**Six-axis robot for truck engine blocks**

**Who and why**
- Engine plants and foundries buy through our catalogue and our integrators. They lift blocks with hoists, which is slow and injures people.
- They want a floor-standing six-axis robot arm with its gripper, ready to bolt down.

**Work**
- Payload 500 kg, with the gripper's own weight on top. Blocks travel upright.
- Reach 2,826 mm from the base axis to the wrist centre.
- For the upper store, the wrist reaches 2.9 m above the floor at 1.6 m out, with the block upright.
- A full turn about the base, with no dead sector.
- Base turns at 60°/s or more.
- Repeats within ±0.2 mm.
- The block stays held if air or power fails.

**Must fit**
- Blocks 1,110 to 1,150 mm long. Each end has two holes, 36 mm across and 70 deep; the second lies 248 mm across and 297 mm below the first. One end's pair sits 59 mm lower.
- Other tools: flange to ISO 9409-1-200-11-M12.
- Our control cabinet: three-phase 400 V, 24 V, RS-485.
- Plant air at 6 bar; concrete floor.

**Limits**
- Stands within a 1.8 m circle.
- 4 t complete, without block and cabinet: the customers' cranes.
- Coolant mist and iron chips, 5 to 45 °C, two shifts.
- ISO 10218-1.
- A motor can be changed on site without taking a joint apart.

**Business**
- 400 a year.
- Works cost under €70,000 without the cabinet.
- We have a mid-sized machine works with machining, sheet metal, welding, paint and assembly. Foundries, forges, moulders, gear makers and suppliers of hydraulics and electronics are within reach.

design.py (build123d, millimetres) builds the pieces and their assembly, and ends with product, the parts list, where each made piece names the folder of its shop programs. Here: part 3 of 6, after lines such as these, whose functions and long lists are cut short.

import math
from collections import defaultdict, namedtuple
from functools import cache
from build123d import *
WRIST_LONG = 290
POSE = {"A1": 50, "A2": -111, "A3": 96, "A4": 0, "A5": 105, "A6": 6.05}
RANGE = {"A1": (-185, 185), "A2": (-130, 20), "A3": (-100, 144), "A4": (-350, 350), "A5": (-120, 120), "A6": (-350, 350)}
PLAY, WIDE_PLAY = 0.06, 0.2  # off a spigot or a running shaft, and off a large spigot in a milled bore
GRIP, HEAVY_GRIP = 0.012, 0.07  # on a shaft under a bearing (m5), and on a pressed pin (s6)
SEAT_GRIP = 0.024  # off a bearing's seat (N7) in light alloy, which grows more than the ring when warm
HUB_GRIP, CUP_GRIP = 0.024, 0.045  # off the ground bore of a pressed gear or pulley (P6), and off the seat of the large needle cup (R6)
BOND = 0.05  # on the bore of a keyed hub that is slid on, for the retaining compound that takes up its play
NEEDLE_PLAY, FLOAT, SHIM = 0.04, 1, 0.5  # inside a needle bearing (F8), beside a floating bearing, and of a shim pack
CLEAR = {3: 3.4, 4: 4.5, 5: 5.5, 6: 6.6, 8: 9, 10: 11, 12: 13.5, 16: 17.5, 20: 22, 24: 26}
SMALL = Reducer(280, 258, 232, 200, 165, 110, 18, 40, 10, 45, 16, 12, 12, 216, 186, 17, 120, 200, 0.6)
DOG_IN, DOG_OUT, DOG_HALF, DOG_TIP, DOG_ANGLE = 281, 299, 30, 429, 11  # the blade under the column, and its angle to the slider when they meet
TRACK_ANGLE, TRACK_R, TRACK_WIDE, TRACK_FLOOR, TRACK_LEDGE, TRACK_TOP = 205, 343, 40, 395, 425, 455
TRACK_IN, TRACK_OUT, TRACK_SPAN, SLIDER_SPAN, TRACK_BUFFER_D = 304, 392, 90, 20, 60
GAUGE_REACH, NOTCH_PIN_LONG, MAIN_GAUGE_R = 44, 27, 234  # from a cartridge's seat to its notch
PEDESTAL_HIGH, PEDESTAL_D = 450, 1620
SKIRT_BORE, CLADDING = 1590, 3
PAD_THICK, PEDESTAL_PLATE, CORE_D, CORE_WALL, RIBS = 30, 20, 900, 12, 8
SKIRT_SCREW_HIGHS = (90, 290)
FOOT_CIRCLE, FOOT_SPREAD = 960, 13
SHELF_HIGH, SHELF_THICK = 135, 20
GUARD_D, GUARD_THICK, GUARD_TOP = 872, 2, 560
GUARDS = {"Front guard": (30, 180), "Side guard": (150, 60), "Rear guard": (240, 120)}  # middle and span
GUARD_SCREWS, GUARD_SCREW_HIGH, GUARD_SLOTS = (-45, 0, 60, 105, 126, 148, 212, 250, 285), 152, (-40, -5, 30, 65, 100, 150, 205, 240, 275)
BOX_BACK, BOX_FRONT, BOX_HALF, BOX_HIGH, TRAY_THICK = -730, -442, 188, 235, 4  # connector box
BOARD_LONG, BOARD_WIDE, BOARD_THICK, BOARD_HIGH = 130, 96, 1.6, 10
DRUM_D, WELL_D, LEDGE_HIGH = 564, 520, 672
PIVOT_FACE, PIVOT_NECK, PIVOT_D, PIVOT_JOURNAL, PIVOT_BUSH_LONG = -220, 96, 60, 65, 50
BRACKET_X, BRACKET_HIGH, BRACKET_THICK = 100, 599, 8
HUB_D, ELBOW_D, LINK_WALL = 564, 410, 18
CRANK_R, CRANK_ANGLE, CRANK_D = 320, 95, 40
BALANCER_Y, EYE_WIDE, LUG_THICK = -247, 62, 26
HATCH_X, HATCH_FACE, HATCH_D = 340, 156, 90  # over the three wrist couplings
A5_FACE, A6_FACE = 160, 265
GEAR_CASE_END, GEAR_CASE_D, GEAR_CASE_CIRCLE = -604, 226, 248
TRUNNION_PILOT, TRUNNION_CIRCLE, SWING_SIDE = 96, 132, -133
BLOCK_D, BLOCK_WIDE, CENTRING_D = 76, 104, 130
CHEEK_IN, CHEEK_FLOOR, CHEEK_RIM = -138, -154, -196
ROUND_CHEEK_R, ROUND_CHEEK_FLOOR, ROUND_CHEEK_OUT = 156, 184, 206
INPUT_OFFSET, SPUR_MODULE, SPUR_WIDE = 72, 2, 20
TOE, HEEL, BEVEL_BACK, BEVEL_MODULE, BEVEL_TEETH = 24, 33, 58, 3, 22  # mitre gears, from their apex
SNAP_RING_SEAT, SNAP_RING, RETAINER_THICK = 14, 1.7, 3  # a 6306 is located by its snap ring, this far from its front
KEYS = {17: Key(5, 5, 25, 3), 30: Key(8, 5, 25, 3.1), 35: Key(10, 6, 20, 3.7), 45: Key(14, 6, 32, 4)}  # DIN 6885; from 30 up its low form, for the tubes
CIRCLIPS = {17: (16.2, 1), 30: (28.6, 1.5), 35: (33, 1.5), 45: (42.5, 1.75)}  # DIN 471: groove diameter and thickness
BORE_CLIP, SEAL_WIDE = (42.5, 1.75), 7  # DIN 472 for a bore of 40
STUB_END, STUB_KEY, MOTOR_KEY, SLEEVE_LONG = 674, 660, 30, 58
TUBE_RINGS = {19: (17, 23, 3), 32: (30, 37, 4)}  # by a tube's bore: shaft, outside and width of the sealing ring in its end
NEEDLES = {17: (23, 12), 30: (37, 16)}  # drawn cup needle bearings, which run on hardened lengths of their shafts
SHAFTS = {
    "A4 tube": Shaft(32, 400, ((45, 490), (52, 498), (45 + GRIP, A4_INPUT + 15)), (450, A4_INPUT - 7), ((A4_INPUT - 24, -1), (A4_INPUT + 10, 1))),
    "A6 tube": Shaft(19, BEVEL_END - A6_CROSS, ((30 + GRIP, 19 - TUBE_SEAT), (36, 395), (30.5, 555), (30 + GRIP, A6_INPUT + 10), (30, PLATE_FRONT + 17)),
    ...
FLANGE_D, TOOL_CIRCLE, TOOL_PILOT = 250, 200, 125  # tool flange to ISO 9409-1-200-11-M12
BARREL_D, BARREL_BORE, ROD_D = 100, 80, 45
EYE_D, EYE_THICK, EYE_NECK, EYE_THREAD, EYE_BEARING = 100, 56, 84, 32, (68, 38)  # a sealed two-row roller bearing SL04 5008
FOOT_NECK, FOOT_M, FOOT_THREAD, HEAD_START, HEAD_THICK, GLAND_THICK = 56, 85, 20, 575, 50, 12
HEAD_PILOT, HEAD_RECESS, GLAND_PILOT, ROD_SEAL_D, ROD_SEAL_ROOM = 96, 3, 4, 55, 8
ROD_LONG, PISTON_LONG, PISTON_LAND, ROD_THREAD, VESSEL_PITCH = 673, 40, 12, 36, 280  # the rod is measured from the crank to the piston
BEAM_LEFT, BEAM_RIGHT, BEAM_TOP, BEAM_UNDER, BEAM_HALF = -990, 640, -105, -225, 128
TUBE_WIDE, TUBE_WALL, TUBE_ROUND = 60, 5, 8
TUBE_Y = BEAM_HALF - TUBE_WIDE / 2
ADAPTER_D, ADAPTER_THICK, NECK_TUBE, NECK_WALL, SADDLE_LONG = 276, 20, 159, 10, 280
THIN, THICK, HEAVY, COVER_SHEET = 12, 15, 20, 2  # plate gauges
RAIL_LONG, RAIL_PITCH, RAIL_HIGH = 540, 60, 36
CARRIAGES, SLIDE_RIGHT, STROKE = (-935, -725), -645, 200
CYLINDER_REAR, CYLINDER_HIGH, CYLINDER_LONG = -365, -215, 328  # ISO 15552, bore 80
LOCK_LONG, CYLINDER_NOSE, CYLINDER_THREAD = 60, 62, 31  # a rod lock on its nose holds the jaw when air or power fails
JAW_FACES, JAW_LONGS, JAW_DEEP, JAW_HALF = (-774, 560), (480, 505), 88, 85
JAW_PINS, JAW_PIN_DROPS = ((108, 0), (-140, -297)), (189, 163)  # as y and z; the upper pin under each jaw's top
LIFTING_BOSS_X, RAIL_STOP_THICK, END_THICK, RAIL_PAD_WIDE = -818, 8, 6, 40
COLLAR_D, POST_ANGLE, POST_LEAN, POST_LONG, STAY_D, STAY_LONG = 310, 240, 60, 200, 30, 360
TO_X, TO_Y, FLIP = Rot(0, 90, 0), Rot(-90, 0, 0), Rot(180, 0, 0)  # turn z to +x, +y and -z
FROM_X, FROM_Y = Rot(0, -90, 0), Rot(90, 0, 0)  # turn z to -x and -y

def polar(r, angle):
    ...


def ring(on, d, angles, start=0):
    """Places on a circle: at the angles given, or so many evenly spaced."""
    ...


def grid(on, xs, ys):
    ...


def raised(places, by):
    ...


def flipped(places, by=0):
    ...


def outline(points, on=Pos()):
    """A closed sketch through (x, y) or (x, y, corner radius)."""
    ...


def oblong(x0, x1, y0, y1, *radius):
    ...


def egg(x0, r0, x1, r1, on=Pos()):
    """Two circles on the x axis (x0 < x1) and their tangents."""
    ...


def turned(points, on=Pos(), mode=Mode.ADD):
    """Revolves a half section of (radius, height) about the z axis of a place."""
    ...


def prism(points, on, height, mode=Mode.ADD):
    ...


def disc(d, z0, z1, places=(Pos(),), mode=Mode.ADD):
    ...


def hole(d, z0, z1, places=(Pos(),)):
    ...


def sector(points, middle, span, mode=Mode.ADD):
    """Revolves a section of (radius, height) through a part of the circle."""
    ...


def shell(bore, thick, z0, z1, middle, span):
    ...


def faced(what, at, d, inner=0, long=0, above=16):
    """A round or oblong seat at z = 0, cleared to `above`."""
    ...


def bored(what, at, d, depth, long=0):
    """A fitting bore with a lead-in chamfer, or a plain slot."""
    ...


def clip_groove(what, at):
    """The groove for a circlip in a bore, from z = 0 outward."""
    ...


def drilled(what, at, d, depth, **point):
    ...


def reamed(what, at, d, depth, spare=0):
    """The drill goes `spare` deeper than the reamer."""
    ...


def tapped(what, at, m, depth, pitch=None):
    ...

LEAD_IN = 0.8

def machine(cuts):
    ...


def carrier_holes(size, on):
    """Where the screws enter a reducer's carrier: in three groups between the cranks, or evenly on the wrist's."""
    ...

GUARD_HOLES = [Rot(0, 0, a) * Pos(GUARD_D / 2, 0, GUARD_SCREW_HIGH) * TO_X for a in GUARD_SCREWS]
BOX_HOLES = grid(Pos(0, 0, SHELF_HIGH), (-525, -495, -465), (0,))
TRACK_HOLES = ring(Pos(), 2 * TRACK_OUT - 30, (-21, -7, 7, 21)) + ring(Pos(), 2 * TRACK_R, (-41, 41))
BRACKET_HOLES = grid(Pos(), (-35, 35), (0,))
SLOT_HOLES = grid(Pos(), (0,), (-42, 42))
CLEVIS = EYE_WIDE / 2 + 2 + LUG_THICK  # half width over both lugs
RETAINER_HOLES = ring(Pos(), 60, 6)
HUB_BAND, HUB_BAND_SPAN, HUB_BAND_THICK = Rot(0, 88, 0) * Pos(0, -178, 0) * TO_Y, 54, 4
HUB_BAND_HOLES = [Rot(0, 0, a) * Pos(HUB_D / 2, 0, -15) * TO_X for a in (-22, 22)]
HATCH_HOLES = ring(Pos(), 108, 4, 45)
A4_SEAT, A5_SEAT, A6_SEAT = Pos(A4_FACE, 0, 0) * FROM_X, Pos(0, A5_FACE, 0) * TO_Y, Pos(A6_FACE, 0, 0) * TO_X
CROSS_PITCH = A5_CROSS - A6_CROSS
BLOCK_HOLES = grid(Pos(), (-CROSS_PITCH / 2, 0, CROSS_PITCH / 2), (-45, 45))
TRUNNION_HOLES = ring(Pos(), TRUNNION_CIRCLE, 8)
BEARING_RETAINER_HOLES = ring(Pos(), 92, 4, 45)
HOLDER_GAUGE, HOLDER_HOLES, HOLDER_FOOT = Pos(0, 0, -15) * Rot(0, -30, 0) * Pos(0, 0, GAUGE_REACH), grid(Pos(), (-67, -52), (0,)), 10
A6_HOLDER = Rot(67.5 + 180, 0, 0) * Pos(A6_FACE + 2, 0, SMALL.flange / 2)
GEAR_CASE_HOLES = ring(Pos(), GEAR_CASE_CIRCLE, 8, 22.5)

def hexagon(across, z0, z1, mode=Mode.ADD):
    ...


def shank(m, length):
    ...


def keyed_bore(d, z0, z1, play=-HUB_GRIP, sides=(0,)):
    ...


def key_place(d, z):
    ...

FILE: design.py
@cache
def make_pressure_gauge():
    with BuildPart() as gauge:
        turned([*shank(18, 12), (7, 0), (7, 26), (0, 26)])
        hexagon(22, 0, 10)
        turned([(0, -14), (31.5, -14, 3), (31.5, 14, 2), (28, 14), (28, 12), (0, 12)], Pos(0, 0, 54) * FROM_Y)
    return gauge.part


@cache
def make_bellows(length, folds=12):
    steps = [length * k / (2 * folds) for k in range(2 * folds + 1)]
    inner = [(ROD_D / 2 + (0.5, 7.5)[k % 2], z) for k, z in enumerate(steps)]
    with BuildPart() as bellows:
        turned([*inner, *[(r + 1.5, z) for r, z in inner[::-1]]])
    return bellows.part


SOCKET_HOLES = grid(Pos(), (-51.5, 51.5), (-16, 16))  # bulkhead housing, size 16 B


@cache
def make_panel_socket():
    with BuildPart() as socket:
        prism(oblong(-57, 57, -22, 22, 4), Pos(), 4)
        prism(oblong(-46.5, 46.5, -21.5, 21.5, 5), Pos(), 29)
        prism(oblong(-42, 42, -17, 17, 2), Pos(0, 0, 14), 15, Mode.SUBTRACT)
        prism(oblong(-40, 40, -16, 16, 2), Pos(), -8)
        hole(CLEAR[4], 0, 4, SOCKET_HOLES)
    return socket.part


@cache
def make_air_inlet():
    with BuildPart() as inlet:
        turned([*shank(16, 18), (7, 0), (7, 22, 1), (0, 22)])
        hexagon(19, 0, 7)
        hole(6, -18, 22)
    return inlet.part


RAIL_HOLES = [Pos(RAIL_PITCH * (k + 0.5), 0, 13) for k in range(RAIL_LONG // RAIL_PITCH)]
CARRIAGE_HOLES = grid(Pos(0, 0, RAIL_HIGH), (-22.5, 22.5), (-28.5, 28.5))
ALONG_X = Location(Plane.YZ)


def rail_section(play=0):
    side = [(11.5, 0), (11.5, 7), (8.3, 10), (8.3, 14), (11.5, 17), (11.5, 20), (9.5, 22 + play)]
    return [*[(y + play, z) for y, z in side], *[(-y - play, z) for y, z in side[::-1]]]


@cache
def make_rail():
    with BuildPart() as rail:
        prism(rail_section(), ALONG_X, RAIL_LONG)
        hole(7, -13, 0, RAIL_HOLES)
        hole(11, 0, 9, RAIL_HOLES)
    return rail.part


@cache
def make_carriage():
    with BuildPart() as carriage:
        prism(oblong(-42, 42, -23.5, 23.5), Pos(0, 0, 5.5), RAIL_HIGH - 6.5)
        prism(oblong(-29, 29, -35, 35), Pos(0, 0, RAIL_HIGH), -14)
        prism(rail_section(PLAY), Pos(-42, 0, 0) * ALONG_X, 84, Mode.SUBTRACT)
        hole(8, -14, 0, CARRIAGE_HOLES)
    return carriage.part


CYLINDER_HOLES = grid(Pos(), (-36, 36), (-36, 36))
CYLINDER_PORTS = [Pos(47, 0, z) * TO_X for z in (21.5, CYLINDER_LONG - 21.5, CYLINDER_LONG + LOCK_LONG / 2)]  # cap side, rod side, lock


@cache
def make_cylinder_body():
    with BuildPart() as body:
        prism(oblong(-45, 45, -45, 45, 12), Pos(), CYLINDER_LONG)
        for z in (0, CYLINDER_LONG - 43):
            prism(oblong(-47, 47, -47, 47, 8), Pos(0, 0, z), 43)
        prism(oblong(-47, 47, -47, 47, 14), Pos(0, 0, CYLINDER_LONG), LOCK_LONG)  # springs clamp the rod until air releases it
        hole(80, 43, CYLINDER_LONG - 43)
        hole(25 + PLAY, 43, CYLINDER_LONG + LOCK_LONG)
        hole(10, 0, 16, CYLINDER_HOLES)
        hole(16.66, -12, 0, CYLINDER_PORTS)  # G3/8
        prism(oblong(41, 46, 17, 23), Pos(0, 0, 43), CYLINDER_LONG - 86, Mode.SUBTRACT)  # slot for the switches
    return body.part


@cache
def make_cylinder_rod():
    shoulder = CYLINDER_LONG + CYLINDER_NOSE
    with BuildPart() as rod:
        turned([(0, 43), (40 - PLAY, 43), (40 - PLAY, 85), (12.5, 85), (12.5, shoulder), (10, shoulder), (10, shoulder + CYLINDER_THREAD), (0, shoulder + CYLINDER_THREAD)])
    return rod.part


@cache
def make_cylinder_switch():
    with BuildPart() as switch:
        prism(oblong(-15, 15, -3, 3, 1), Pos(), 9)
    return switch.part


ELBOW_MOUTH = Pos(26, 0, 20) * TO_X


@cache
def make_air_elbow():
    with BuildPart() as elbow:
        turned([*shank(16.66, 9), (8, 0), (8, 28, 4), (0, 28)])
        hexagon(20, 0, 7)
        disc(14, -26, 0, [ELBOW_MOUTH])
        hole(6, -9, 22)
        hole(5, -26, 0, [ELBOW_MOUTH])
    return elbow.part


UNIT_HOLES = grid(Pos(), (0,), (-30, 30))


@cache
def make_valve():
    with BuildPart() as valve:
        prism(oblong(-40, 40, -37, 37, 3), Pos(), 27)
        prism(oblong(-85, 85, -14, 37, 3), Pos(0, 0, 2), 23)  # the two coils
        hole(CLEAR[5], 0, 27, UNIT_HOLES)
    return valve.part


DISTRIBUTOR_PORTS = grid(Pos(0, 0, 35), (-60, -30, 0, 30, 60), (0,))


@cache
def make_distributor():
    with BuildPart() as box:
        prism(oblong(-80, 80, -37, 37, 6), Pos(), 27)
        disc(12, -8, 0, DISTRIBUTOR_PORTS)
        hole(CLEAR[5], 0, 27, UNIT_HOLES)
    return box.part


@cache
def make_proximity_switch():
    with BuildPart() as switch:
        turned([*shank(18, 45), (9, 14, 1), (0, 14)])
        hexagon(24, 0, 4)
    return switch.part


SWIVEL_EYE = Pos(48, 0, 0) * Rot(-45, 0, 0)


@cache
def make_swivel_clamp():
    with BuildPart() as clamp:
        disc(38, 10, 38, [TO_X])
        for eye in (Pos(), SWIVEL_EYE * Rot(0, 0, 180)):
            turned([(0, -22), (23, -22, 3), (23, 22, 3), (0, 22)], eye)
            prism(oblong(-42, 0, -12, 12, 4), eye * Pos(0, 0, -14), 28)
            hole(STAY_D, -22, 22, [eye])
            prism(oblong(-43, 0, -1, 1), eye * Pos(0, 0, -22), 44, Mode.SUBTRACT)
            disc(13, -18, 20, [eye * Pos(-31, 0, 0) * TO_Y])  # its pinch bolt
    return clamp.part


# ======== Wrist shafts and their housings


def shaft_d(shaft, z):
    return round(next(d for d, end in shaft.steps if z <= end))


def shaft_runs(shaft):
    """Diameter, start and end of each step."""
    starts = [shaft.z0, *(end for _, end in shaft.steps)]
    return [(d, start, end) for start, (d, end) in zip(starts, shaft.steps)]


def shaft_outline(runs, first=LEAD_IN, last=LEAD_IN):
    (r0, z0), *middle, (r1, z1) = [(d / 2, z) for d, *ends in runs for z in ends]
    return [(r0 - first, z0), (r0, z0 + first), *middle, (r1, z1 - last), (r1 - last, z1)]


def shaft_grooves(shaft):
    sizes = [CIRCLIPS[shaft_d(shaft, z)] for z, _ in shaft.clips]
    return [(d, *sorted((z, z + side * (thick + 0.1)))) for (d, thick), (z, side) in zip(sizes, shaft.clips)]


def ring_seat(name):
    """In a tube's end; that of the pitch tube also takes the needle bearing on which the A5 belt pulls."""
    shaft = SHAFTS[name]
    (inner, d, wide), end = TUBE_RINGS[shaft.bore], shaft.steps[-1][1]
    floor = end - wide - NEEDLES[inner][1] * (name == "Pitch tube")
    return [(shaft.bore / 2, floor), (d / 2, floor), (d / 2, end)]


def shaft_keys(shaft, n):
    """The shaft's size at its first or second hub, and the places of the keys there."""
    d = shaft_d(shaft, shaft.keys[n])
    return d, [Rot(0, 0, side) * key_place(d, shaft.keys[n]) for side in shaft.sides]


def keyway(d, places):
    return faced("Keyway", places, KEYS[d].wide, long=KEYS[d].long - KEYS[d].wide, above=KEYS[d].high)


def lathed(outer, inner=()):
    """A turned body from its outside and its bore, both as (radius, z) with z rising."""
    turned([*outer, *(inner[::-1] or [(0, outer[-1][1]), (0, outer[0][1])])])


def groove(d, z0, z1, out):
    turned(oblong(d / 2, out / 2, z0, z1), mode=Mode.SUBTRACT)


def plain(d, z0, z1, edge=-LEAD_IN):
    """A round outside with both ends chamfered; a positive edge makes it a bore."""
    return [(d / 2 + edge, z0), (d / 2, z0 + abs(edge)), (d / 2, z1 - abs(edge)), (d / 2 + edge, z1)]


@cache
def make_shaft(name):
    shaft = SHAFTS[name]
    with BuildPart() as part:
        lathed(shaft_outline(shaft_runs(shaft)))
        if shaft.bore:
            turned([(0, shaft.z0), (shaft.bore / 2, shaft.z0), *ring_seat(name), (0, shaft.steps[-1][1])], mode=Mode.SUBTRACT)
        for d, z0, z1 in shaft_grooves(shaft):
            groove(d, z0, z1, 2 * d)
        machine([keyway(*shaft_keys(shaft, n)) for n in (0, 1)])
    return part.part


SLEEVE = plain(34, -SLEEVE_LONG / 2, SLEEVE_LONG / 2), plain(17 + BOND, -SLEEVE_LONG / 2, SLEEVE_LONG / 2, LEAD_IN)


@cache
def make_coupling_sleeve():
    with BuildPart() as sleeve:
        lathed(*SLEEVE)
        keyed_bore(17, -SLEEVE_LONG, SLEEVE_LONG, BOND)
    return sleeve.part


def spigot(d, deep, play=PLAY):
    return [((d - play) / 2 - LEAD_IN, -deep), ((d - play) / 2, LEAD_IN - deep), ((d - play) / 2, 0)]


BEARING_PLATE = [*spigot(GEAR_CASE_D, 4, WIDE_PLAY), (131, 0), (131, 12), (104, 12), (104, 39), (103, 40)]
INPUTS = grid(Pos(), (INPUT_OFFSET, 0, -INPUT_OFFSET), (0,))
BEARING_PLATE_CUTS = [
    bored("Locating bearings and seals", raised(INPUTS, 40), 40 - SEAT_GRIP, 22),
    clip_groove("Circlips", raised(INPUTS, 30)),
    faced("Shaft ways", raised(INPUTS, 10), 34, above=30),
    drilled("Screws", raised(GEAR_CASE_HOLES, 12), CLEAR[8], 13),
    bored("Floating bearings", flipped(INPUTS[::2], -4), 47, 14 + FLOAT),
    bored("A6 tube bearing", flipped(INPUTS[1:2], -4), NEEDLES[30][0] - CUP_GRIP, NEEDLES[30][1]),
]


def make_bearing_plate():
    with BuildPart() as part:
        lathed(BEARING_PLATE)
        machine(BEARING_PLATE_CUTS)
    return part.part


@cache
def make_bearing_retainer():
    with BuildPart() as retainer:
        prism(oblong(-42, 42, -42, 42, 10), Pos(), RETAINER_THICK)
        hole(72.6, 0, RETAINER_THICK)
        hole(CLEAR[5], 0, RETAINER_THICK, BEARING_RETAINER_HOLES)
    return retainer.part


TRUNNION_DEEP, BLOCK_DEEP, BLOCK_FLANGE = -CHEEK_FLOOR - BEVEL_BACK, 100, 8
CROSS_SHAFTS = grid(Pos(), (-CROSS_PITCH / 2, CROSS_PITCH / 2), (0,))
BEVEL_BLOCK_CUTS = [
    bored("Locating bearings", flipped(CROSS_SHAFTS, -BLOCK_DEEP), 40 - SEAT_GRIP, BLOCK_DEEP - TRUNNION_DEEP + 12),
    clip_groove("Circlips", flipped(CROSS_SHAFTS, -TRUNNION_DEEP)),
    bored("Floating bearings and seals", raised(CROSS_SHAFTS, BLOCK_FLANGE), 47, SEAL_WIDE + 14 + 2 * FLOAT),
    drilled("Shaft ways", flipped(CROSS_SHAFTS, 12 - TRUNNION_DEEP), 25, TRUNNION_DEEP - 20),
    drilled("Screws", raised(BLOCK_HOLES, BLOCK_FLANGE), CLEAR[6], BLOCK_FLANGE + 1),
]


def block_outline(d, z):
    return egg(-CROSS_PITCH / 2, d / 2, CROSS_PITCH / 2, d / 2, Pos(0, 0, z))


def make_bevel_block():
    with BuildPart() as block:
        extrude(block_outline(BLOCK_WIDE, 0), BLOCK_FLANGE, dir=(0, 0, 1))
        extrude(block_outline(BLOCK_D - PLAY, 0), BLOCK_DEEP, dir=(0, 0, -1))
        machine(BEVEL_BLOCK_CUTS)
    return block.part


JOURNAL, JOURNAL_START = (80 - PLAY / 2) / 2, CHEEK_FLOOR - SWING_SIDE + FLOAT
INNER_SEAT, OUTER_SEAT = (55 - SEAT_GRIP / 2) / 2, (62 - SEAT_GRIP / 2) / 2
TRUNNION = (
    [(34, -TRUNNION_DEEP), (35, 1 - TRUNNION_DEEP), (35, JOURNAL_START - 24), (JOURNAL, JOURNAL_START - 19), (JOURNAL, JOURNAL_START), (44, JOURNAL_START), (44, -19), *spigot(TRUNNION_PILOT, 19),
     (75, 0), (75, BLOCK_FLANGE - 1), (74, BLOCK_FLANGE)],
    [(28.3, -TRUNNION_DEEP), (INNER_SEAT, 0.8 - TRUNNION_DEEP), (INNER_SEAT, 13 - TRUNNION_DEEP), (24, 13 - TRUNNION_DEEP), (24, BLOCK_FLANGE - 14),
     (OUTER_SEAT, BLOCK_FLANGE - 14), (OUTER_SEAT, BLOCK_FLANGE - 0.8), (31.8, BLOCK_FLANGE)],
)
TRUNNION_CUTS = [drilled("Screws", raised(TRUNNION_HOLES, BLOCK_FLANGE), CLEAR[6], BLOCK_FLANGE + 1)]


def make_trunnion():
    with BuildPart() as trunnion:
        lathed(*TRUNNION)
        machine(TRUNNION_CUTS)
    return trunnion.part


CENTRING_COVER = [*spigot(CENTRING_D, ROUND_CHEEK_FLOOR - A5_FACE + 5), (101, 0), (101, 9), (100, 10), (70, 10), (66, 22)]
CENTRING_COVER_CUTS = [drilled("Screws", raised(carrier_holes(SMALL, Pos()), 10), CLEAR[12], 11)]


def make_centring_cover():
    with BuildPart() as cover:
        lathed(CENTRING_COVER)
        machine(CENTRING_COVER_CUTS)
    return cover.part


FLANGE_THICK = WRIST_LONG - A6_FACE
TOOL_FLANGE = [*spigot(CENTRING_D, 5), *plain(FLANGE_D, 0, FLANGE_THICK)]
DOWEL, *TOOL_HOLES = ring(Pos(), TOOL_CIRCLE, 12)
TOOL_FLANGE_CUTS = [
    bored("Pilot", [Pos(0, 0, FLANGE_THICK)], TOOL_PILOT, 8),
    faced("Counterbores", raised(carrier_holes(SMALL, Pos()), 12), 20, above=14),
    drilled("Carrier screws", raised(carrier_holes(SMALL, Pos()), 12), CLEAR[12], 13),
    tapped("Tool screws", raised(TOOL_HOLES, FLANGE_THICK), 12, 18.5),
    reamed("Locating hole", raised([DOWEL], FLANGE_THICK), 12, 13, spare=2),
]
A6_NOTCH = [drilled("Mastering notch", [A6_SEAT.inverse() * A6_HOLDER * Pos(0, 0, -15)], 2.5, 1, point=118)]


def make_tool_flange():
    with BuildPart() as flange:
        lathed(TOOL_FLANGE)
        machine(TOOL_FLANGE_CUTS + A6_NOTCH)
    return flange.part


HATCH_COVER, HATCH_GROOVE = [*spigot(HATCH_D, 12), (61, 0), (61, 5), (60, 6)], (HATCH_D - 4.8, -8, -4)
HATCH_COVER_CUTS = [drilled("Screws", raised(HATCH_HOLES, 6), CLEAR[6], 7)]


def make_hatch_cover():
    with BuildPart() as cover:
        lathed(HATCH_COVER)
        groove(*HATCH_GROOVE, HATCH_D)
        machine(HATCH_COVER_CUTS)
    return cover.part


# ======== Trailing stop of A1 and mastering gauges

SLIDER_HIGH, SLIDER_NOSE = TRACK_TOP - TRACK_FLOOR - 0.3, DOG_TIP - TRACK_FLOOR

def slider_outline(nose):
    """A piece of the track's ring; the flanks of its nose lie flat on the column's blade."""
    half = (TRACK_WIDE - WIDE_PLAY) / 2
    with BuildSketch() as sketch:
        Circle(TRACK_R + half)
        Circle(TRACK_R - half, mode=Mode.SUBTRACT)
        add(outline([(0, 0), polar(2 * TRACK_R, -SLIDER_SPAN / 2), polar(2 * TRACK_R, SLIDER_SPAN / 2)]), mode=Mode.INTERSECT)
        if nose:
            tip, root = ((Rot(0, 0, DOG_ANGLE) * Pos(r, -DOG_HALF)).position for r in (DOG_IN, TRACK_R))
            add(outline([(tip.X, -tip.Y), (root.X, -root.Y), (root.X, root.Y), (tip.X, tip.Y)]))
            fillet([v for v in sketch.vertices() if tip.Y + 1 < abs(v.Y) < root.Y], 11)
    return sketch.face()


def make_stop_slider():
    with BuildPart() as slider:
        extrude(slider_outline(False), SLIDER_NOSE, dir=(0, 0, 1))
        extrude(Pos(0, 0, SLIDER_NOSE) * slider_outline(True), SLIDER_HIGH - SLIDER_NOSE, dir=(0, 0, 1))
    return slider.part


def make_track_cover():
    with BuildPart() as cover:
        sector(oblong(TRACK_IN + 1, TRACK_OUT, 0, THIN), 0, TRACK_SPAN - 2)
        hole(CLEAR[10], 0, THIN, TRACK_HOLES)
    return cover.part


NOTCH_PIN, NOTCH_PIN_CUTS = plain(12 + SEAT_GRIP, -NOTCH_PIN_LONG, 0), [drilled("Notch", [Pos()], 2.5, 1)]
HOLDER_SIDE = Pos(0, HEAVY / 2, 0) * FROM_Y
GAUGE_HOLDER_CUTS = [tapped("Gauge cartridge", [HOLDER_SIDE.inverse() * HOLDER_GAUGE], 12, 32, 1), drilled("Screws", [HOLDER_SIDE.inverse() * p for p in raised(HOLDER_HOLES, HOLDER_FOOT)], 6.1, HOLDER_FOOT + 1)]


@cache
def make_notch_pin():
    with BuildPart() as pin:
        lathed(NOTCH_PIN)
        machine(NOTCH_PIN_CUTS)
    return pin.part


@cache
def make_gauge_holder():
    head = [(HOLDER_GAUGE * Pos(x, 0, z)).position for x, z in ((11, -16), (11, 0), (-14, 0))]
    with BuildPart() as holder:
        prism([(-74, 0), (-28, 0), *((p.X, p.Z) for p in head), (-42, HOLDER_FOOT), (-74, HOLDER_FOOT)], Pos(), HEAVY)
        machine(GAUGE_HOLDER_CUTS)
    return holder.part


# ======== Counterbalance: the oil is on the rod's side of the piston, so that it pulls

THREAD_END, FOOT_HALF = FOOT_NECK + FOOT_THREAD, PIVOT_FACE - BALANCER_Y - 0.2
BALANCER_FOOT, FOOT_RELIEF = [(34, -49), (BARREL_D / 2, -33), (BARREL_D / 2, FOOT_NECK), (FOOT_M / 2, FOOT_NECK), *plain(FOOT_M, 0, THREAD_END, -1.5)[2:]], (82, FOOT_NECK, FOOT_NECK + 4)
FOOT_SIDES = [turn * Pos(0, 0, FOOT_HALF) for turn in (TO_Y, FROM_Y)]
BALANCER_FOOT_CUTS = [faced("Flats", FOOT_SIDES, 100, long=110, above=25), bored("Bush seat", FOOT_SIDES[:1], PIVOT_JOURNAL + 5, 2 * FOOT_HALF + 0.5)]


def make_balancer_foot():
    with BuildPart() as foot:
        lathed(BALANCER_FOOT)
        groove(*FOOT_RELIEF, 90)
        machine(BALANCER_FOOT_CUTS)
    return foot.part


BARREL_RELIEF = 86, THREAD_END, THREAD_END + 5
BARREL_TUBE = [(BARREL_D / 2, FOOT_NECK), (BARREL_D / 2, HEAD_START), *((r, HEAD_START - z) for r, z in spigot(HEAD_PILOT, HEAD_RECESS - 0.2)[::-1])]
BARREL_CUTS = [drilled("Vent", [Pos(BARREL_D / 2, 0, THREAD_END + 2.5) * TO_X], 3, 9)]


def make_balancer_barrel():
    with BuildPart() as barrel:
        lathed(BARREL_TUBE)
        hole(BARREL_BORE, FOOT_NECK, HEAD_START + HEAD_RECESS)
        hole(FOOT_M, FOOT_NECK, THREAD_END)
        hole(*BARREL_RELIEF)
        machine(BARREL_CUTS)
    return barrel.part


HEAD_HALF = VESSEL_PITCH / 2 + 35
HEAD_OUTLINE = [(side * x, side * y, r) for side in (1, -1) for x, y, r in ((HEAD_HALF, -28, 6), (HEAD_HALF, 28, 6), (45, 58, 60), (-45, 58, 60))]
VESSEL_PORTS, GLAND_HOLES = flipped(grid(Pos(), (-VESSEL_PITCH / 2, VESSEL_PITCH / 2), (0,))), ring(Pos(), 82, 4, 45)
HEAD_ENDS = [Pos(side * HEAD_HALF, 0, 26) * turn for side, turn in ((-1, FROM_X), (1, TO_X))]
HEAD_CUTS = [
    bored("Seal seat", [Pos(0, 0, HEAD_THICK)], ROD_SEAL_D, GLAND_PILOT + ROD_SEAL_ROOM),
    bored("Barrel pilot", [FLIP], HEAD_PILOT, HEAD_RECESS),
    bored("Rod guide", [Pos(0, 0, HEAD_RECESS) * FLIP], 50, HEAD_THICK - HEAD_RECESS - 6),
    tapped("Gland screws", raised(GLAND_HOLES, HEAD_THICK), 8, 15),
    drilled("Oil ways", flipped(grid(Pos(), (-34, 34), (0,)), HEAD_RECESS), 8, 32 - HEAD_RECESS),
    tapped("Accumulator ports", VESSEL_PORTS, 22, 18, 1.5),
]
HEAD_JIG_CUTS = [drilled("Cross ways", HEAD_ENDS, 12, HEAD_HALF - 33), tapped("Gauge and bursting disc", HEAD_ENDS, 18, 14, 1.5)]


def make_balancer_head():
    with BuildPart() as head:
        prism(HEAD_OUTLINE, Pos(), HEAD_THICK)
        machine(HEAD_CUTS + HEAD_JIG_CUTS)
    return head.part


GLAND = [*spigot(ROD_SEAL_D, GLAND_PILOT), *plain(108, 0, GLAND_THICK)]
GLAND_BORE = plain(ROD_D + 0.1, -GLAND_PILOT, GLAND_THICK, 0.2)  # leaves a gap of 0.08 behind the seal
GLAND_CUTS = [drilled("Screws", raised(GLAND_HOLES, GLAND_THICK), CLEAR[8], GLAND_THICK + 1)]


def make_gland_plate():
    with BuildPart() as gland:
        lathed(GLAND, GLAND_BORE)
        machine(GLAND_CUTS)
    return gland.part


# Eye and piston are screwed tight against the rod's shoulders; an O-ring on the rod seals the piston's thread.
ROD_ENDS, ROD_SHOULDER = (-ROD_LONG - PISTON_LONG, EYE_THREAD - EYE_NECK), -ROD_LONG - PISTON_LAND
ROD = [*plain(ROD_THREAD, *ROD_ENDS, -1.5)[:2], (ROD_THREAD / 2, ROD_SHOULDER), *plain(ROD_D - PLAY, ROD_SHOULDER, -EYE_NECK), (ROD_THREAD / 2, -EYE_NECK), *plain(ROD_THREAD, *ROD_ENDS, -1.5)[2:]]
ROD_RELIEFS, ROD_GROOVE = [(33, ROD_SHOULDER - 4, ROD_SHOULDER), (33, -EYE_NECK, 4 - EYE_NECK)], (ROD_D - 4.8, ROD_SHOULDER + 4, ROD_SHOULDER + 8)


def make_piston_rod():
    with BuildPart() as rod:
        lathed(ROD)
        for cut in (*ROD_RELIEFS, ROD_GROOVE):
            groove(*cut, ROD_D + 2)
    return rod.part


EYE_SHOULDER, EYE_NIPPLE = Pos(EYE_NECK, 0, 0) * TO_X, Rot(0, 0, 60) * Pos(EYE_D / 2, 0, 0) * TO_X
ROD_EYE_CUTS = [
    bored("Bearing seat", [Pos(0, 0, EYE_THICK / 2)], EYE_BEARING[0] - SEAT_GRIP, (EYE_THICK + EYE_BEARING[1]) / 2),
    bored("Spacer way", [Pos(0, 0, -EYE_THICK / 2) * FLIP], 62, 12),
    tapped("Rod thread", [EYE_SHOULDER], ROD_THREAD, EYE_THREAD + 3, 2),
]
ROD_EYE_JIG_CUTS = [tapped("Grease nipple", [EYE_NIPPLE], 6, 20)]


def eye_outline():
    with BuildSketch() as sketch:
        Circle(EYE_D / 2)
        add(outline(oblong(0, EYE_NECK, -EYE_THICK / 2, EYE_THICK / 2)))
        fillet([v for v in sketch.vertices() if 0 < v.X < EYE_D / 2], 25)
    return sketch.face()


def make_rod_eye():
    with BuildPart() as eye:
        extrude(eye_outline(), EYE_THICK / 2, both=True)
        machine(ROD_EYE_CUTS + ROD_EYE_JIG_CUTS)
    return eye.part


EYE_SPACER_LONG = (EYE_WIDE - EYE_BEARING[1]) / 2 + 1.5
EYE_SPACER = plain(52, 0, EYE_SPACER_LONG), plain(CRANK_D + 0.2, 0, EYE_SPACER_LONG, LEAD_IN)


@cache
def make_eye_spacer():
    with BuildPart() as spacer:
        lathed(*EYE_SPACER)
    return spacer.part


def make_grease_nipple():
    with BuildPart() as nipple:
        turned([*shank(6, 5.5), (2.2, 0), (2.2, 6), (3.25, 7.5), (2.2, 10.5), (0, 10.5)])
        hexagon(7, 0, 3)
    return nipple.part


PISTON, PISTON_GROOVE = plain(BARREL_BORE - 2 * PLAY, 0, PISTON_LONG), (BARREL_BORE - 8.4, 17, 23.5)
PISTON_SOCKET = [(ROD_D / 2, PISTON_LONG - PISTON_LAND), *plain(ROD_D, 0, PISTON_LONG, 1.5)[2:]]


def make_piston():
    with BuildPart() as piston:
        lathed(PISTON, [(ROD_THREAD / 2, 0), (ROD_THREAD / 2, PISTON_LONG - PISTON_LAND), *PISTON_SOCKET])
        groove(*PISTON_GROOVE, BARREL_BORE)
    return piston.part


PIVOT_SPAN = 2 * (PIVOT_FACE - BALANCER_Y)
PIVOT_RUNS = [(PIVOT_D + HEAVY_GRIP, -88, 0), (PIVOT_JOURNAL - PLAY, 0, PIVOT_SPAN), (75, PIVOT_SPAN, PIVOT_SPAN + 5)]  # s6 in the column, f7 in the bush, and the head
CRANK_RUNS = [(CRANK_D - PLAY / 2, 8 - 2 * CLEVIS, 0), (76, 0, 7)]
CRANK_PIN_CUTS = [drilled("Screws", raised(RETAINER_HOLES, 7), CLEAR[8], 8)]


def make_pivot_pin():
    with BuildPart() as pin:
        lathed(shaft_outline(PIVOT_RUNS))
    return pin.part


def make_crank_pin():
    with BuildPart() as pin:
        lathed(shaft_outline(CRANK_RUNS))
        machine(CRANK_PIN_CUTS)
    return pin.part


# ======== Sheet metal of the base


def fold(on, wide, thick, way=1):
    """A right-angle bend along the x axis of a place at a sheet's edge; returns the place of the sheet beyond it."""
    axis = on * Pos(0, 0, 2 * thick if way > 0 else -thick)
    revolve(outline(oblong(-wide / 2, wide / 2, 0, thick), on * FROM_Y), Axis(axis.position, Plane(on).x_dir * way), 90)
    return axis * Rot(90 * way, 0, 0) * axis.inverse() * on


def wall(on, wide, high, thick, way=1):
    """A bend and a straight wall; returns the place of the wall's far edge."""
    beyond = fold(on, wide, thick, way)
    prism(oblong(-wide / 2, wide / 2, 0, high), beyond, thick)
    return beyond * Pos(0, high)


@cache
def make_guard(name):
    middle, span = GUARDS[name]
    with BuildPart() as guard:
        shell(GUARD_D - 2 * GUARD_THICK, GUARD_THICK, SHELF_HIGH + 1, GUARD_TOP, middle, span - 0.2)
        hole(CLEAR[6], -5, 1, GUARD_HOLES)
        for a in GUARD_SLOTS:
            extrude(egg(-26, 2.5, 26, 2.5, Rot(0, 0, a + 90) * Pos(0, 10 - GUARD_D / 2, GUARD_TOP - 16) * FROM_Y), 12, both=True, mode=Mode.SUBTRACT)
        revolve(outline(oblong(400, 450, 0, 240), Rot(0, 0, 154) * FROM_Y), Axis.Z, 30, mode=Mode.SUBTRACT)  # the hoses come in here
    return guard.part


def make_zero_mark():
    with BuildPart() as mark:
        shell(HUB_D, COVER_SHEET, -25, 25, 0, 11)
    return mark.part


def make_hub_band():
    with BuildPart() as band:
        shell(HUB_D, HUB_BAND_THICK, -25, 25, 0, HUB_BAND_SPAN)
        hole(CLEAR[5], -1, HUB_BAND_THICK + 1, HUB_BAND_HOLES)
    return band.part


def make_rating_plate():
    with BuildPart() as plate:
        shell(DRUM_D, COVER_SHEET, 0, 120, 0, 20)
    return plate.part


BOX_WALL = Pos(BOX_BACK, 0, 0) * FROM_X * Rot(0, 0, -90)  # x to the right as seen from behind, y up
PANEL_SOCKETS = [BOX_WALL * Pos(x, y) for x, y in ((118, 50), (-100, 150), (60, 184), (118, 116))]  # power for A1 to A3, data, tool, power for A4 to A6
AIR_INLET, EARTH_STUD = BOX_WALL * Pos(-5, 90), BOX_WALL * Pos(155, 180)
BOX_CLAMPS = [Pos(x, y, TRAY_THICK) * Rot(0, 0, a) for x, y, a in ((-565, -70, 38), (-560, 28, 38))]
BOARD = Pos(-662, 108, BOARD_HIGH) * Rot(0, 0, 90)
BOARD_HOLES = grid(Pos(), (6 - BOARD_LONG / 2, BOARD_LONG / 2 - 6), (6 - BOARD_WIDE / 2, BOARD_WIDE / 2 - 6))
HOOD_HOLES = [Pos(x, 0, 24) * turn * Pos(0, 0, BOX_HALF) for x in (BOX_BACK + 40, BOX_FRONT - 30) for turn in (TO_Y, FROM_Y)]
TRAY_CUTS = [tapped("Socket screws", [p * q for p in PANEL_SOCKETS for q in SOCKET_HOLES], 4, 7), tapped("Hood screws", HOOD_HOLES, 4, 7), tapped("Air inlet", [AIR_INLET], 16, 7, 1)]


def make_connector_tray():
    t = TRAY_THICK
    back, half = BOX_BACK + 2 * t, BOX_HALF - 2 * t
    with BuildPart() as tray:
        prism(oblong(back, BOX_FRONT, -half, half), Pos(), t)
        wall(Pos(back, 0) * Rot(0, 0, 90), 2 * half, BOX_HIGH - 3 * t, t)
        for side in (1, -1):
            wall(Pos((back + BOX_FRONT) / 2, side * half) * Rot(0, 0, 90 - 90 * side), BOX_FRONT - back, 30, t)
        hole(CLEAR[8], 0, t, raised(BOX_HOLES, -SHELF_HIGH) + raised(BOX_CLAMPS + [EARTH_STUD], -t))
        hole(7.1, -BOARD_HIGH, 0, [BOARD * p for p in BOARD_HOLES])
        for place in PANEL_SOCKETS:
            prism(oblong(-41, 41, -17.5, 17.5, 2), place, -t, Mode.SUBTRACT)
        machine(TRAY_CUTS)
    return tray.part


def make_connector_hood():
    """Lies on its top; the front edge follows the guard."""
    t, half, front = COVER_SHEET, BOX_HALF - COVER_SHEET, -398
    with BuildPart() as hood:
        prism(oblong(BOX_BACK, front, -half, half), Pos(), t)
        hole(GUARD_D + 4, 0, t)
        for side in (1, -1):
            wall(Pos((BOX_BACK + front) / 2, side * half) * Rot(0, 0, 90 - 90 * side), front - BOX_BACK, BOX_HIGH - 8, t)
        hole(CLEAR[4], 0, t, [FLIP * Pos(0, 0, -BOX_HIGH) * p for p in HOOD_HOLES])
    return hood.part


def make_resolver_board():
    with BuildPart() as board:
        prism(oblong(-BOARD_LONG / 2, BOARD_LONG / 2, -BOARD_WIDE / 2, BOARD_WIDE / 2), Pos(), BOARD_THICK)
        hole(4.3, 0, BOARD_THICK, BOARD_HOLES)
    return board.part


BRACKET_CLAMPS = [Pos(0, y, BRACKET_THICK) * Rot(0, 0, angle) for y, angle in ((-135, -6), (-250, -19))]
HOSE_BRACKET_CUTS = [tapped("Hose clamps", BRACKET_CLAMPS, 8, 11)]


def make_hose_bracket():
    with BuildPart() as bracket:
        prism(oblong(-55, 55, -290, 18, 10), Pos(), BRACKET_THICK)
        hole(CLEAR[10], 0, BRACKET_THICK, BRACKET_HOLES)
        machine(HOSE_BRACKET_CUTS)
    return bracket.part


def make_slot_cover():
    with BuildPart() as cover:
        prism(oblong(-14, 14, -56, 56, 8), Pos(), CLADDING)
        hole(CLEAR[8], 0, CLADDING, SLOT_HOLES)
    return cover.part


# ======== Pedestal: a welded frame under a deck and a skirt of sheet

FRAME_TOP = PEDESTAL_HIGH - PAD_THICK
RIB_HIGH, RIB_END = FRAME_TOP - 2 * PEDESTAL_PLATE, SKIRT_BORE / 2 - 0.07
PAD_R, PAD_WIDE, PAD_LONG = 465, 140, 340
PAD = oblong(PAD_R - PAD_WIDE / 2, PAD_R + PAD_WIDE / 2, -PAD_LONG / 2, PAD_LONG / 2)
PAD_CUTS = [tapped("Foot bolts", ring(Pos(0, 0, PAD_THICK), FOOT_CIRCLE, (-FOOT_SPREAD, FOOT_SPREAD)), 24, PAD_THICK + 7)]
DECK_HOLES = ring(Pos(), 1460, 14, 10) + ring(Pos(), 1230, 14, -3)
TOP_PLATE_CUTS = [tapped("Deck screws", raised(DECK_HOLES, PEDESTAL_PLATE), 8, PEDESTAL_PLATE + 3)]
RIB_CUTS = [tapped("Skirt screws", [Pos(RIB_END, z - PEDESTAL_PLATE, PEDESTAL_PLATE / 2) * TO_X for z in SKIRT_SCREW_HIGHS], 8, 16)]
SKIRT_HOLES = [Rot(0, 0, side * 180 / RIBS) * Pos(SKIRT_BORE / 2 + CLADDING, 0, z) * TO_X for side in (-1, 1) for z in SKIRT_SCREW_HIGHS]


def make_floor_plate():
    with BuildPart() as part:
        turned(oblong(CORE_D / 2 - 60, SKIRT_BORE / 2 - 1, 0, PEDESTAL_PLATE))
        hole(22, 0, PEDESTAL_PLATE, ring(Pos(), 1440, 2 * RIBS, 90 / RIBS))  # for resin anchors
    return part.part


def make_top_plate():
    with BuildPart() as part:
        turned(oblong(CORE_D / 2 - 100, SKIRT_BORE / 2 - 1, 0, PEDESTAL_PLATE))
        machine(TOP_PLATE_CUTS)
    return part.part


@cache
def make_core_shell():
    with BuildPart() as part:
        shell(CORE_D - 2 * CORE_WALL, CORE_WALL, 0, RIB_HIGH, 0, 179.8)
    return part.part


@cache
def make_pedestal_rib():
    with BuildPart() as rib:
        prism(oblong(CORE_D / 2, RIB_END, 0, RIB_HIGH), Pos(), PEDESTAL_PLATE)
        machine(RIB_CUTS)
    return rib.part


@cache
def make_foot_pad():
    with BuildPart() as pad:
        prism(PAD, Pos(), PAD_THICK)
        machine(PAD_CUTS)
    return pad.part


def make_deck():
    with BuildPart() as deck:
        disc(PEDESTAL_D, 0, CLADDING)
        for a in range(0, 360, 90):
            prism(oblong(387, 543, -178, 178, 8), Rot(0, 0, a), CLADDING, Mode.SUBTRACT)
        hole(CLEAR[8], 0, CLADDING, DECK_HOLES)
    return deck.part


@cache
def make_skirt():
    with BuildPart() as skirt:
        shell(SKIRT_BORE, CLADDING, 2, FRAME_TOP - 1, 0, 89.9)
        hole(CLEAR[8], -5, 1, SKIRT_HOLES)
    return skirt.part


# ======== Gripper

ADAPTER_PLAY = 0.1  # H7/f8 on the pilot leaves room for the scatter of the dowel's place
ADAPTER = [*spigot(TOOL_PILOT, 6, ADAPTER_PLAY), *plain(ADAPTER_D, 0, ADAPTER_THICK)]
ADAPTER_CUTS = [drilled("Screws", raised(TOOL_HOLES, ADAPTER_THICK), CLEAR[12], ADAPTER_THICK + 1), reamed("Dowel", raised([DOWEL], ADAPTER_THICK), 12, ADAPTER_THICK + 1)]
# the saddle's screws go in from below, between the tubes
SADDLE_HOLES, SADDLE_DOWELS = grid(Pos(), (-124, 124), (-52, -18, 18, 52)), [Pos(side * 118, side * TUBE_Y) for side in (-1, 1)]
SADDLE_PAD_CUTS = [reamed("Dowels", raised(SADDLE_DOWELS, THICK), 12, 10)]
SADDLE_CUTS = [tapped("Saddle screws", flipped(SADDLE_HOLES), 12, THICK + 4), reamed("Dowels", flipped(SADDLE_DOWELS), 12, THICK + 1)]


def make_adapter_flange():
    with BuildPart() as flange:
        lathed(ADAPTER)
        machine(ADAPTER_CUTS)
    return flange.part


NECK_LONG = -BEAM_TOP - 2 * THICK - ADAPTER_THICK


def make_adapter_neck():
    with BuildPart() as neck:
        turned(oblong(NECK_TUBE / 2 - NECK_WALL, NECK_TUBE / 2, 0, NECK_LONG))
    return neck.part


def make_saddle():
    with BuildPart() as saddle:
        prism(oblong(-SADDLE_LONG / 2, SADDLE_LONG / 2, -BEAM_HALF, BEAM_HALF, 8), Pos(), THICK)
        machine(SADDLE_CUTS)
        hole(20, 0, THICK, [Pos(), DOWEL, *TOOL_HOLES])  # the flange's screws and their key go in through these
    return saddle.part


@cache
def make_saddle_pad():
    with BuildPart() as pad:
        prism(oblong(-SADDLE_LONG / 2, SADDLE_LONG / 2, TUBE_ROUND - BEAM_HALF, BEAM_HALF - TUBE_ROUND, 3), Pos(), THICK)
        hole(CLEAR[12], 0, THICK, SADDLE_HOLES)
        machine(SADDLE_PAD_CUTS)
    return pad.part


# covers on the beam's front: left, right, depth, underside, and the top edge from right to left as x and z
Cover = namedtuple("Cover", "left right deep under top")
COVERS = {
    "Distributor cover": Cover(-650, -340, 117, -220, ((-340, -45), (-500, -45), (-500, -112), (-650, -112))),
    "Cable cover": Cover(-85, 90, 47, -190, ((90, -80), (-85, -80))),
    "Valve cover": Cover(180, 440, 117, -226, ((440, -118), (330, -118), (300, -72), (250, -60), (180, -60))),
}
EAR = 24
BEAM_FRONT = Pos(0, -BEAM_HALF, 0) * FROM_Y
VALVE, DISTRIBUTOR = BEAM_FRONT * Pos(335, -150), BEAM_FRONT * Pos(-495, -160)


def cover_holes(cover):
    return grid(BEAM_FRONT, (cover.left - 16, cover.right + 16), (-135, -172))


FRONT_TUBE_CUTS = [tapped("Covers, valve and distributor", [*(p for c in COVERS.values() for p in cover_holes(c)), *(on * p for on in (VALVE, DISTRIBUTOR) for p in UNIT_HOLES)], 5, TUBE_WALL + 3)]


@cache
def make_beam_tube(side):
    y0, y1 = side * TUBE_Y - TUBE_WIDE / 2, side * TUBE_Y + TUBE_WIDE / 2
    with BuildPart() as tube:
        for t, mode in ((0, Mode.ADD), (TUBE_WALL, Mode.SUBTRACT)):
            prism(oblong(y0 + t, y1 - t, BEAM_UNDER + t, BEAM_TOP - t, TUBE_ROUND - t), Pos(BEAM_LEFT, 0, 0) * ALONG_X, BEAM_RIGHT - BEAM_LEFT, mode)
        machine(FRONT_TUBE_CUTS if side < 0 else [])
    return tube.part


@cache
def make_cover(name):
    """Lies on its front, with y pointing down the gripper."""
    (left, right, deep, under, top), t = COVERS[name], COVER_SHEET
    x0, x1, y1 = left + 2 * t, right - 2 * t, -under - 2 * t
    with BuildPart() as cover:
        prism([(x0, y1), (x1, y1), *[(min(max(x, x0), x1), -z) for x, z in top]], Pos(), t)
        wall(Pos((x0 + x1) / 2, y1), x1 - x0, deep - 2 * t - 1, t)
        for x, y0, turn in ((x0, -top[-1][1], 90), (x1, -top[0][1], -90)):
            edge = wall(Pos(x, (y0 + y1) / 2) * Rot(0, 0, turn), y1 - y0, deep - 4 * t, t)
            wall(edge, y1 - y0, EAR, t, -1)
        hole(CLEAR[5], 0, t, [cover_place(name).inverse() * p for p in cover_holes(COVERS[name])])
    return cover.part


def cover_place(name):
    return Pos(0, -BEAM_HALF - COVERS[name].deep, 0) * TO_Y


RAIL_STOPS, RAIL_STOP_HOLES = grid(Pos(), (-TUBE_Y, TUBE_Y), (BEAM_UNDER,)), grid(Pos(), (0,), (16, 40))
END_PLATE_CUTS = [tapped("Rail stop screws", [p * q for p in raised(RAIL_STOPS, END_THICK) for q in RAIL_STOP_HOLES], 6, END_THICK + 3)]
SHOCK_ABSORBER = Pos(0, -54, RAIL_STOP_THICK)
RAIL_STOP_CUTS = [tapped("Shock absorber", [SHOCK_ABSORBER], 16, RAIL_STOP_THICK + 3, 1.5)]
RAIL_BLOCK_LONG, RAIL_BLOCK_HIGH = 45, 30
LIFTING_BOSS, LIFTING_BOSS_CUTS = plain(42, 0, 32), [tapped("Eye bolt", [Pos(0, 0, 32)], 12, 22)]


@cache
def make_end_plate():
    with BuildPart() as part:
        prism(oblong(-BEAM_HALF, BEAM_HALF, BEAM_UNDER, BEAM_TOP, TUBE_ROUND), Pos(), END_THICK)
        machine(END_PLATE_CUTS)
    return part.part


@cache
def make_rail_stop():
    with BuildPart() as stop:
        prism(oblong(-18, 18, -72, 54, 4), Pos(), RAIL_STOP_THICK)
        hole(CLEAR[6], 0, RAIL_STOP_THICK, RAIL_STOP_HOLES)
        machine(RAIL_STOP_CUTS)
    return stop.part


@cache
def make_shock_absorber():
    """Its plunger is pushed in by the open jaw."""
    with BuildPart() as absorber:
        turned([*shank(16, 46), (6, 0), (6, END_THICK - 0.2, 1), (0, END_THICK - 0.2)])
        hexagon(22, -RAIL_STOP_THICK - 6, -RAIL_STOP_THICK)
    return absorber.part


@cache
def make_rail_block():
    with BuildPart() as block:
        prism(oblong(0, RAIL_BLOCK_LONG, -RAIL_PAD_WIDE / 2, RAIL_PAD_WIDE / 2), Pos(), RAIL_BLOCK_HIGH)
    return block.part


def make_lifting_boss():
    with BuildPart() as part:
        lathed(LIFTING_BOSS)
        machine(LIFTING_BOSS_CUTS)
    return part.part


RAIL_PAD_CUTS = [tapped("Rail screws", raised(RAIL_HOLES, THIN - 13), 6, THIN + 3)]


@cache
def make_rail_pad():
    with BuildPart() as pad:
        prism(oblong(0, RAIL_LONG, -RAIL_PAD_WIDE / 2, RAIL_PAD_WIDE / 2), Pos(), THIN)
        machine(RAIL_PAD_CUTS)
    return pad.part


CROSS_PLATES, BEAM_CLAMP_Y = (-240, 240), 47
CROSS_PLATE_CUTS = [tapped("Rest screw", [Pos(0, 0, THIN)], 10, THIN + 3), tapped("Cable clamp", [Pos(0, BEAM_CLAMP_Y, THIN)], 8, THIN + 3)]
CENTRE_PLATE_CUTS = [tapped("Proximity switch", [Pos(0, 0, THIN)], 18, THIN + 3, 1)]


@cache
def make_cross_plate(centre):
    half = 100 if centre else 75
    with BuildPart() as part:
        prism(oblong(-half, half, TUBE_ROUND - BEAM_HALF, BEAM_HALF - TUBE_ROUND, 3), Pos(), THIN)
        machine(CENTRE_PLATE_CUTS if centre else CROSS_PLATE_CUTS)
    return part.part


# A block hangs on the four pins, clear of these two pads; they keep one that stands too high off the beam.
REST = [(42.5, 0), (42.5, 20), (40.5, 22)], [(5.5, 0), (5.5, 9), (9, 9), (9, 22)]


@cache
def make_rest():
    with BuildPart() as rest:
        lathed(*REST)
    return rest.part


def make_cylinder_bracket():
    inner = TUBE_Y - TUBE_WIDE / 2
    side = [(BEAM_HALF, -272, 6), (BEAM_HALF, BEAM_UNDER), (inner, BEAM_UNDER), (inner, -160)]
    with BuildPart() as bracket:
        prism([*side, *[(-y, *rest) for y, *rest in side[::-1]]], Pos(), THICK)
        hole(CLEAR[10], 0, THICK, [Pos(0, CYLINDER_HIGH) * p for p in CYLINDER_HOLES])
    return bracket.part


SLIDE_TOP = BEAM_UNDER - THIN - RAIL_HIGH + THICK - THIN
SLIDE_HOLES = [p * Pos(0, 0, -RAIL_HIGH) * q for p in grid(Pos(), CARRIAGES, (-TUBE_Y, TUBE_Y)) for q in CARRIAGE_HOLES]
SLIDE_TOOLING_HOLES = grid(Pos(), (-915, -680), (0,))
SLIDE_CUTS = [  # cut after welding
    faced("Carriage tracks", flipped(grid(Pos(), ((BEAM_LEFT + SLIDE_RIGHT) / 2,), (-TUBE_Y - 6, TUBE_Y + 6)), THICK - THIN), 88, long=SLIDE_RIGHT - BEAM_LEFT),
    drilled("Carriage screws", flipped(SLIDE_HOLES, THICK - THIN), CLEAR[8], THIN + 1),
]


def slide_blank():
    with BuildPart() as blank:
        prism(oblong(BEAM_LEFT, SLIDE_RIGHT, -143, 143, 6), Pos(), THICK)
        hole(12, 0, THICK, SLIDE_TOOLING_HOLES)
    return blank.part


def make_slide_plate():
    with BuildPart() as slide:
        add(slide_blank())
        machine(SLIDE_CUTS)
    return slide.part


def make_rod_lug():
    with BuildPart() as lug:
        prism([(-55, SLIDE_TOP), (55, SLIDE_TOP), (30, CYLINDER_HIGH + 30, 12), (-30, CYLINDER_HIGH + 30, 12)], Pos(), HEAVY)
        extrude(egg(0, CLEAR[20] / 2, 60, CLEAR[20] / 2, Pos(0, CYLINDER_HIGH) * Rot(0, 0, 90)), HEAVY, dir=(0, 0, 1), mode=Mode.SUBTRACT)
    return lug.part


JAW_SEAT, JAW_SEAT_HOLES = oblong(410, JAW_FACES[1] + JAW_DEEP, -BEAM_HALF + 4, BEAM_HALF - 4, 4), grid(Pos(), (435, 495, 555), (-105, 105))
JAW_PAD_CUTS = [tapped("Jaw screws", raised(JAW_SEAT_HOLES, THICK), 12, THICK + 4)]


def make_jaw_pad():
    with BuildPart() as pad:
        prism(JAW_SEAT, Pos(), THICK)
        machine(JAW_PAD_CUTS)
    return pad.part


def make_jaw_plate():
    with BuildPart() as part:
        prism(JAW_SEAT, Pos(), THIN)
        hole(CLEAR[12], 0, THIN, JAW_SEAT_HOLES)
    return part.part


@cache
def make_jaw_face(long):
    with BuildPart() as face:
        prism(oblong(-JAW_HALF, JAW_HALF, -long, 0), Pos(), THICK)
    return face.part


@cache
def make_jaw_rib(long):
    with BuildPart() as rib:
        prism([(THICK, 0), (JAW_DEEP, 0), (JAW_DEEP, 115 - long), (JAW_DEEP - 45, -long), (THICK, -long)], Pos(), THICK)
    return rib.part


@cache
def make_gusset():
    with BuildPart() as gusset:
        prism([(0, 0), (-95, 0), (-95, -22), (-55, -24, 20), (-26, -60, 20), (-24, -140), (0, -150)], Pos(), THICK)
    return gusset.part


PIN_SPAN = math.dist(*JAW_PINS)
PIN_HOLES = grid(Pos(), (-PIN_SPAN / 2, PIN_SPAN / 2), (0,))
PIN_BAR_CUTS = [reamed("Pins", raised(PIN_HOLES, HEAVY), 20, HEAVY + 1)]
JAW_PIN, JAW_PIN_RELIEF = [(6.5, -38), (8, -36.5), (8, -18), *spigot(20, 18), (17.5, 0), (17.5, 40), (11, 60)], (13, -22, -18)


@cache
def make_pin_bar():
    with BuildPart() as bar:
        prism(oblong(-PIN_SPAN / 2 - 32, PIN_SPAN / 2 + 32, -35, 35, 14), Pos(), HEAVY)
        machine(PIN_BAR_CUTS)
    return bar.part


@cache
def make_jaw_pin():
    with BuildPart() as pin:
        lathed(JAW_PIN)
        groove(*JAW_PIN_RELIEF, 17)
    return pin.part


COLLAR_THICK, COLLAR_GAP, POST_R = 20, 2, 186
COLLAR_SCREWS = [Pos(side * 158, 22, COLLAR_THICK / 2) * TO_Y for side in (1, -1)]
COLLAR_CUTS = [drilled("Screw", COLLAR_SCREWS[:1], CLEAR[8], 21), tapped("Thread", COLLAR_SCREWS[1:], 8, 23)]


@cache
def make_collar_half(lobed):
    with BuildPart() as half:
        disc(COLLAR_D - 8, 0, COLLAR_THICK)
        prism(oblong(-172, 172, -22, 22, 3), Pos(), COLLAR_THICK)
        if lobed:
            prism([(-70, 120), (70, 120), (26, POST_R + 38, 20), (-26, POST_R + 38, 20)], Pos(), COLLAR_THICK)
        hole(FLANGE_D, 0, COLLAR_THICK)
        prism(oblong(-200, 200, -200, COLLAR_GAP), Pos(), COLLAR_THICK, Mode.SUBTRACT)
        machine(COLLAR_CUTS)
    return half.part


def make_hose_post():
    with BuildPart() as post:
        disc(STAY_D, -STAY_D, POST_LONG)
        split(bisect_by=Plane(Rot(0, -POST_LEAN, 0)))
    return post.part


HOSE_STAY = plain(STAY_D, -STAY_LONG, 0)
HOSE_STAY_CUTS = [tapped("Clamp screw", [Pos()], 8, 16)]


def make_hose_stay():
    with BuildPart() as stay:
        lathed(HOSE_STAY)
        machine(HOSE_STAY_CUTS)
    return stay.part


# ======== Putting it together: places, bodies, joints and the order of assembly

# Screws at the reducers are of class 12.9, the others 10.9 (foot bolts 8.8); all threads are set in locking adhesive.
# The faces that close a gear room get liquid sealant. All gears run in oil; the two belts run dry, behind shaft seals.
# A1 is filled through the vent plug beside its motor. The robot is lifted by three eye bolts in the column.

PLACES, BODIES = defaultdict(list), defaultdict(list)
JOINS, JOINTS, COUPLES = [], [], []


def at(place):
    return [round(c, 4) for c in place.position]


def way(place):
    return [round(c, 8) for c in Plane(place).z_dir]


def new_copy(piece, body, place, **joins):
    PLACES[piece].append(place)
    name = f"{piece}-{len(PLACES[piece])}"
    BODIES[body].append(name)
    JOINS.extend([name, other, how] for how, others in joins.items() for other in ([others] if isinstance(others, str) else others))
    return name


def hinge(name, on, place, moves=None, **words):
    JOINTS.append({"name": name, "type": "hinge", "on": on, "moves": moves or name, "at": at(place), "axis": way(place), **words})


def main_axis(name, on, moves, place):
    hinge(name, on, place, moves, range=[end - POSE[name] for end in RANGE[name]])


def couple(follows, drive, between, **words):
    COUPLES.append({"follows": follows, "drive": drive, "between": between, **words})
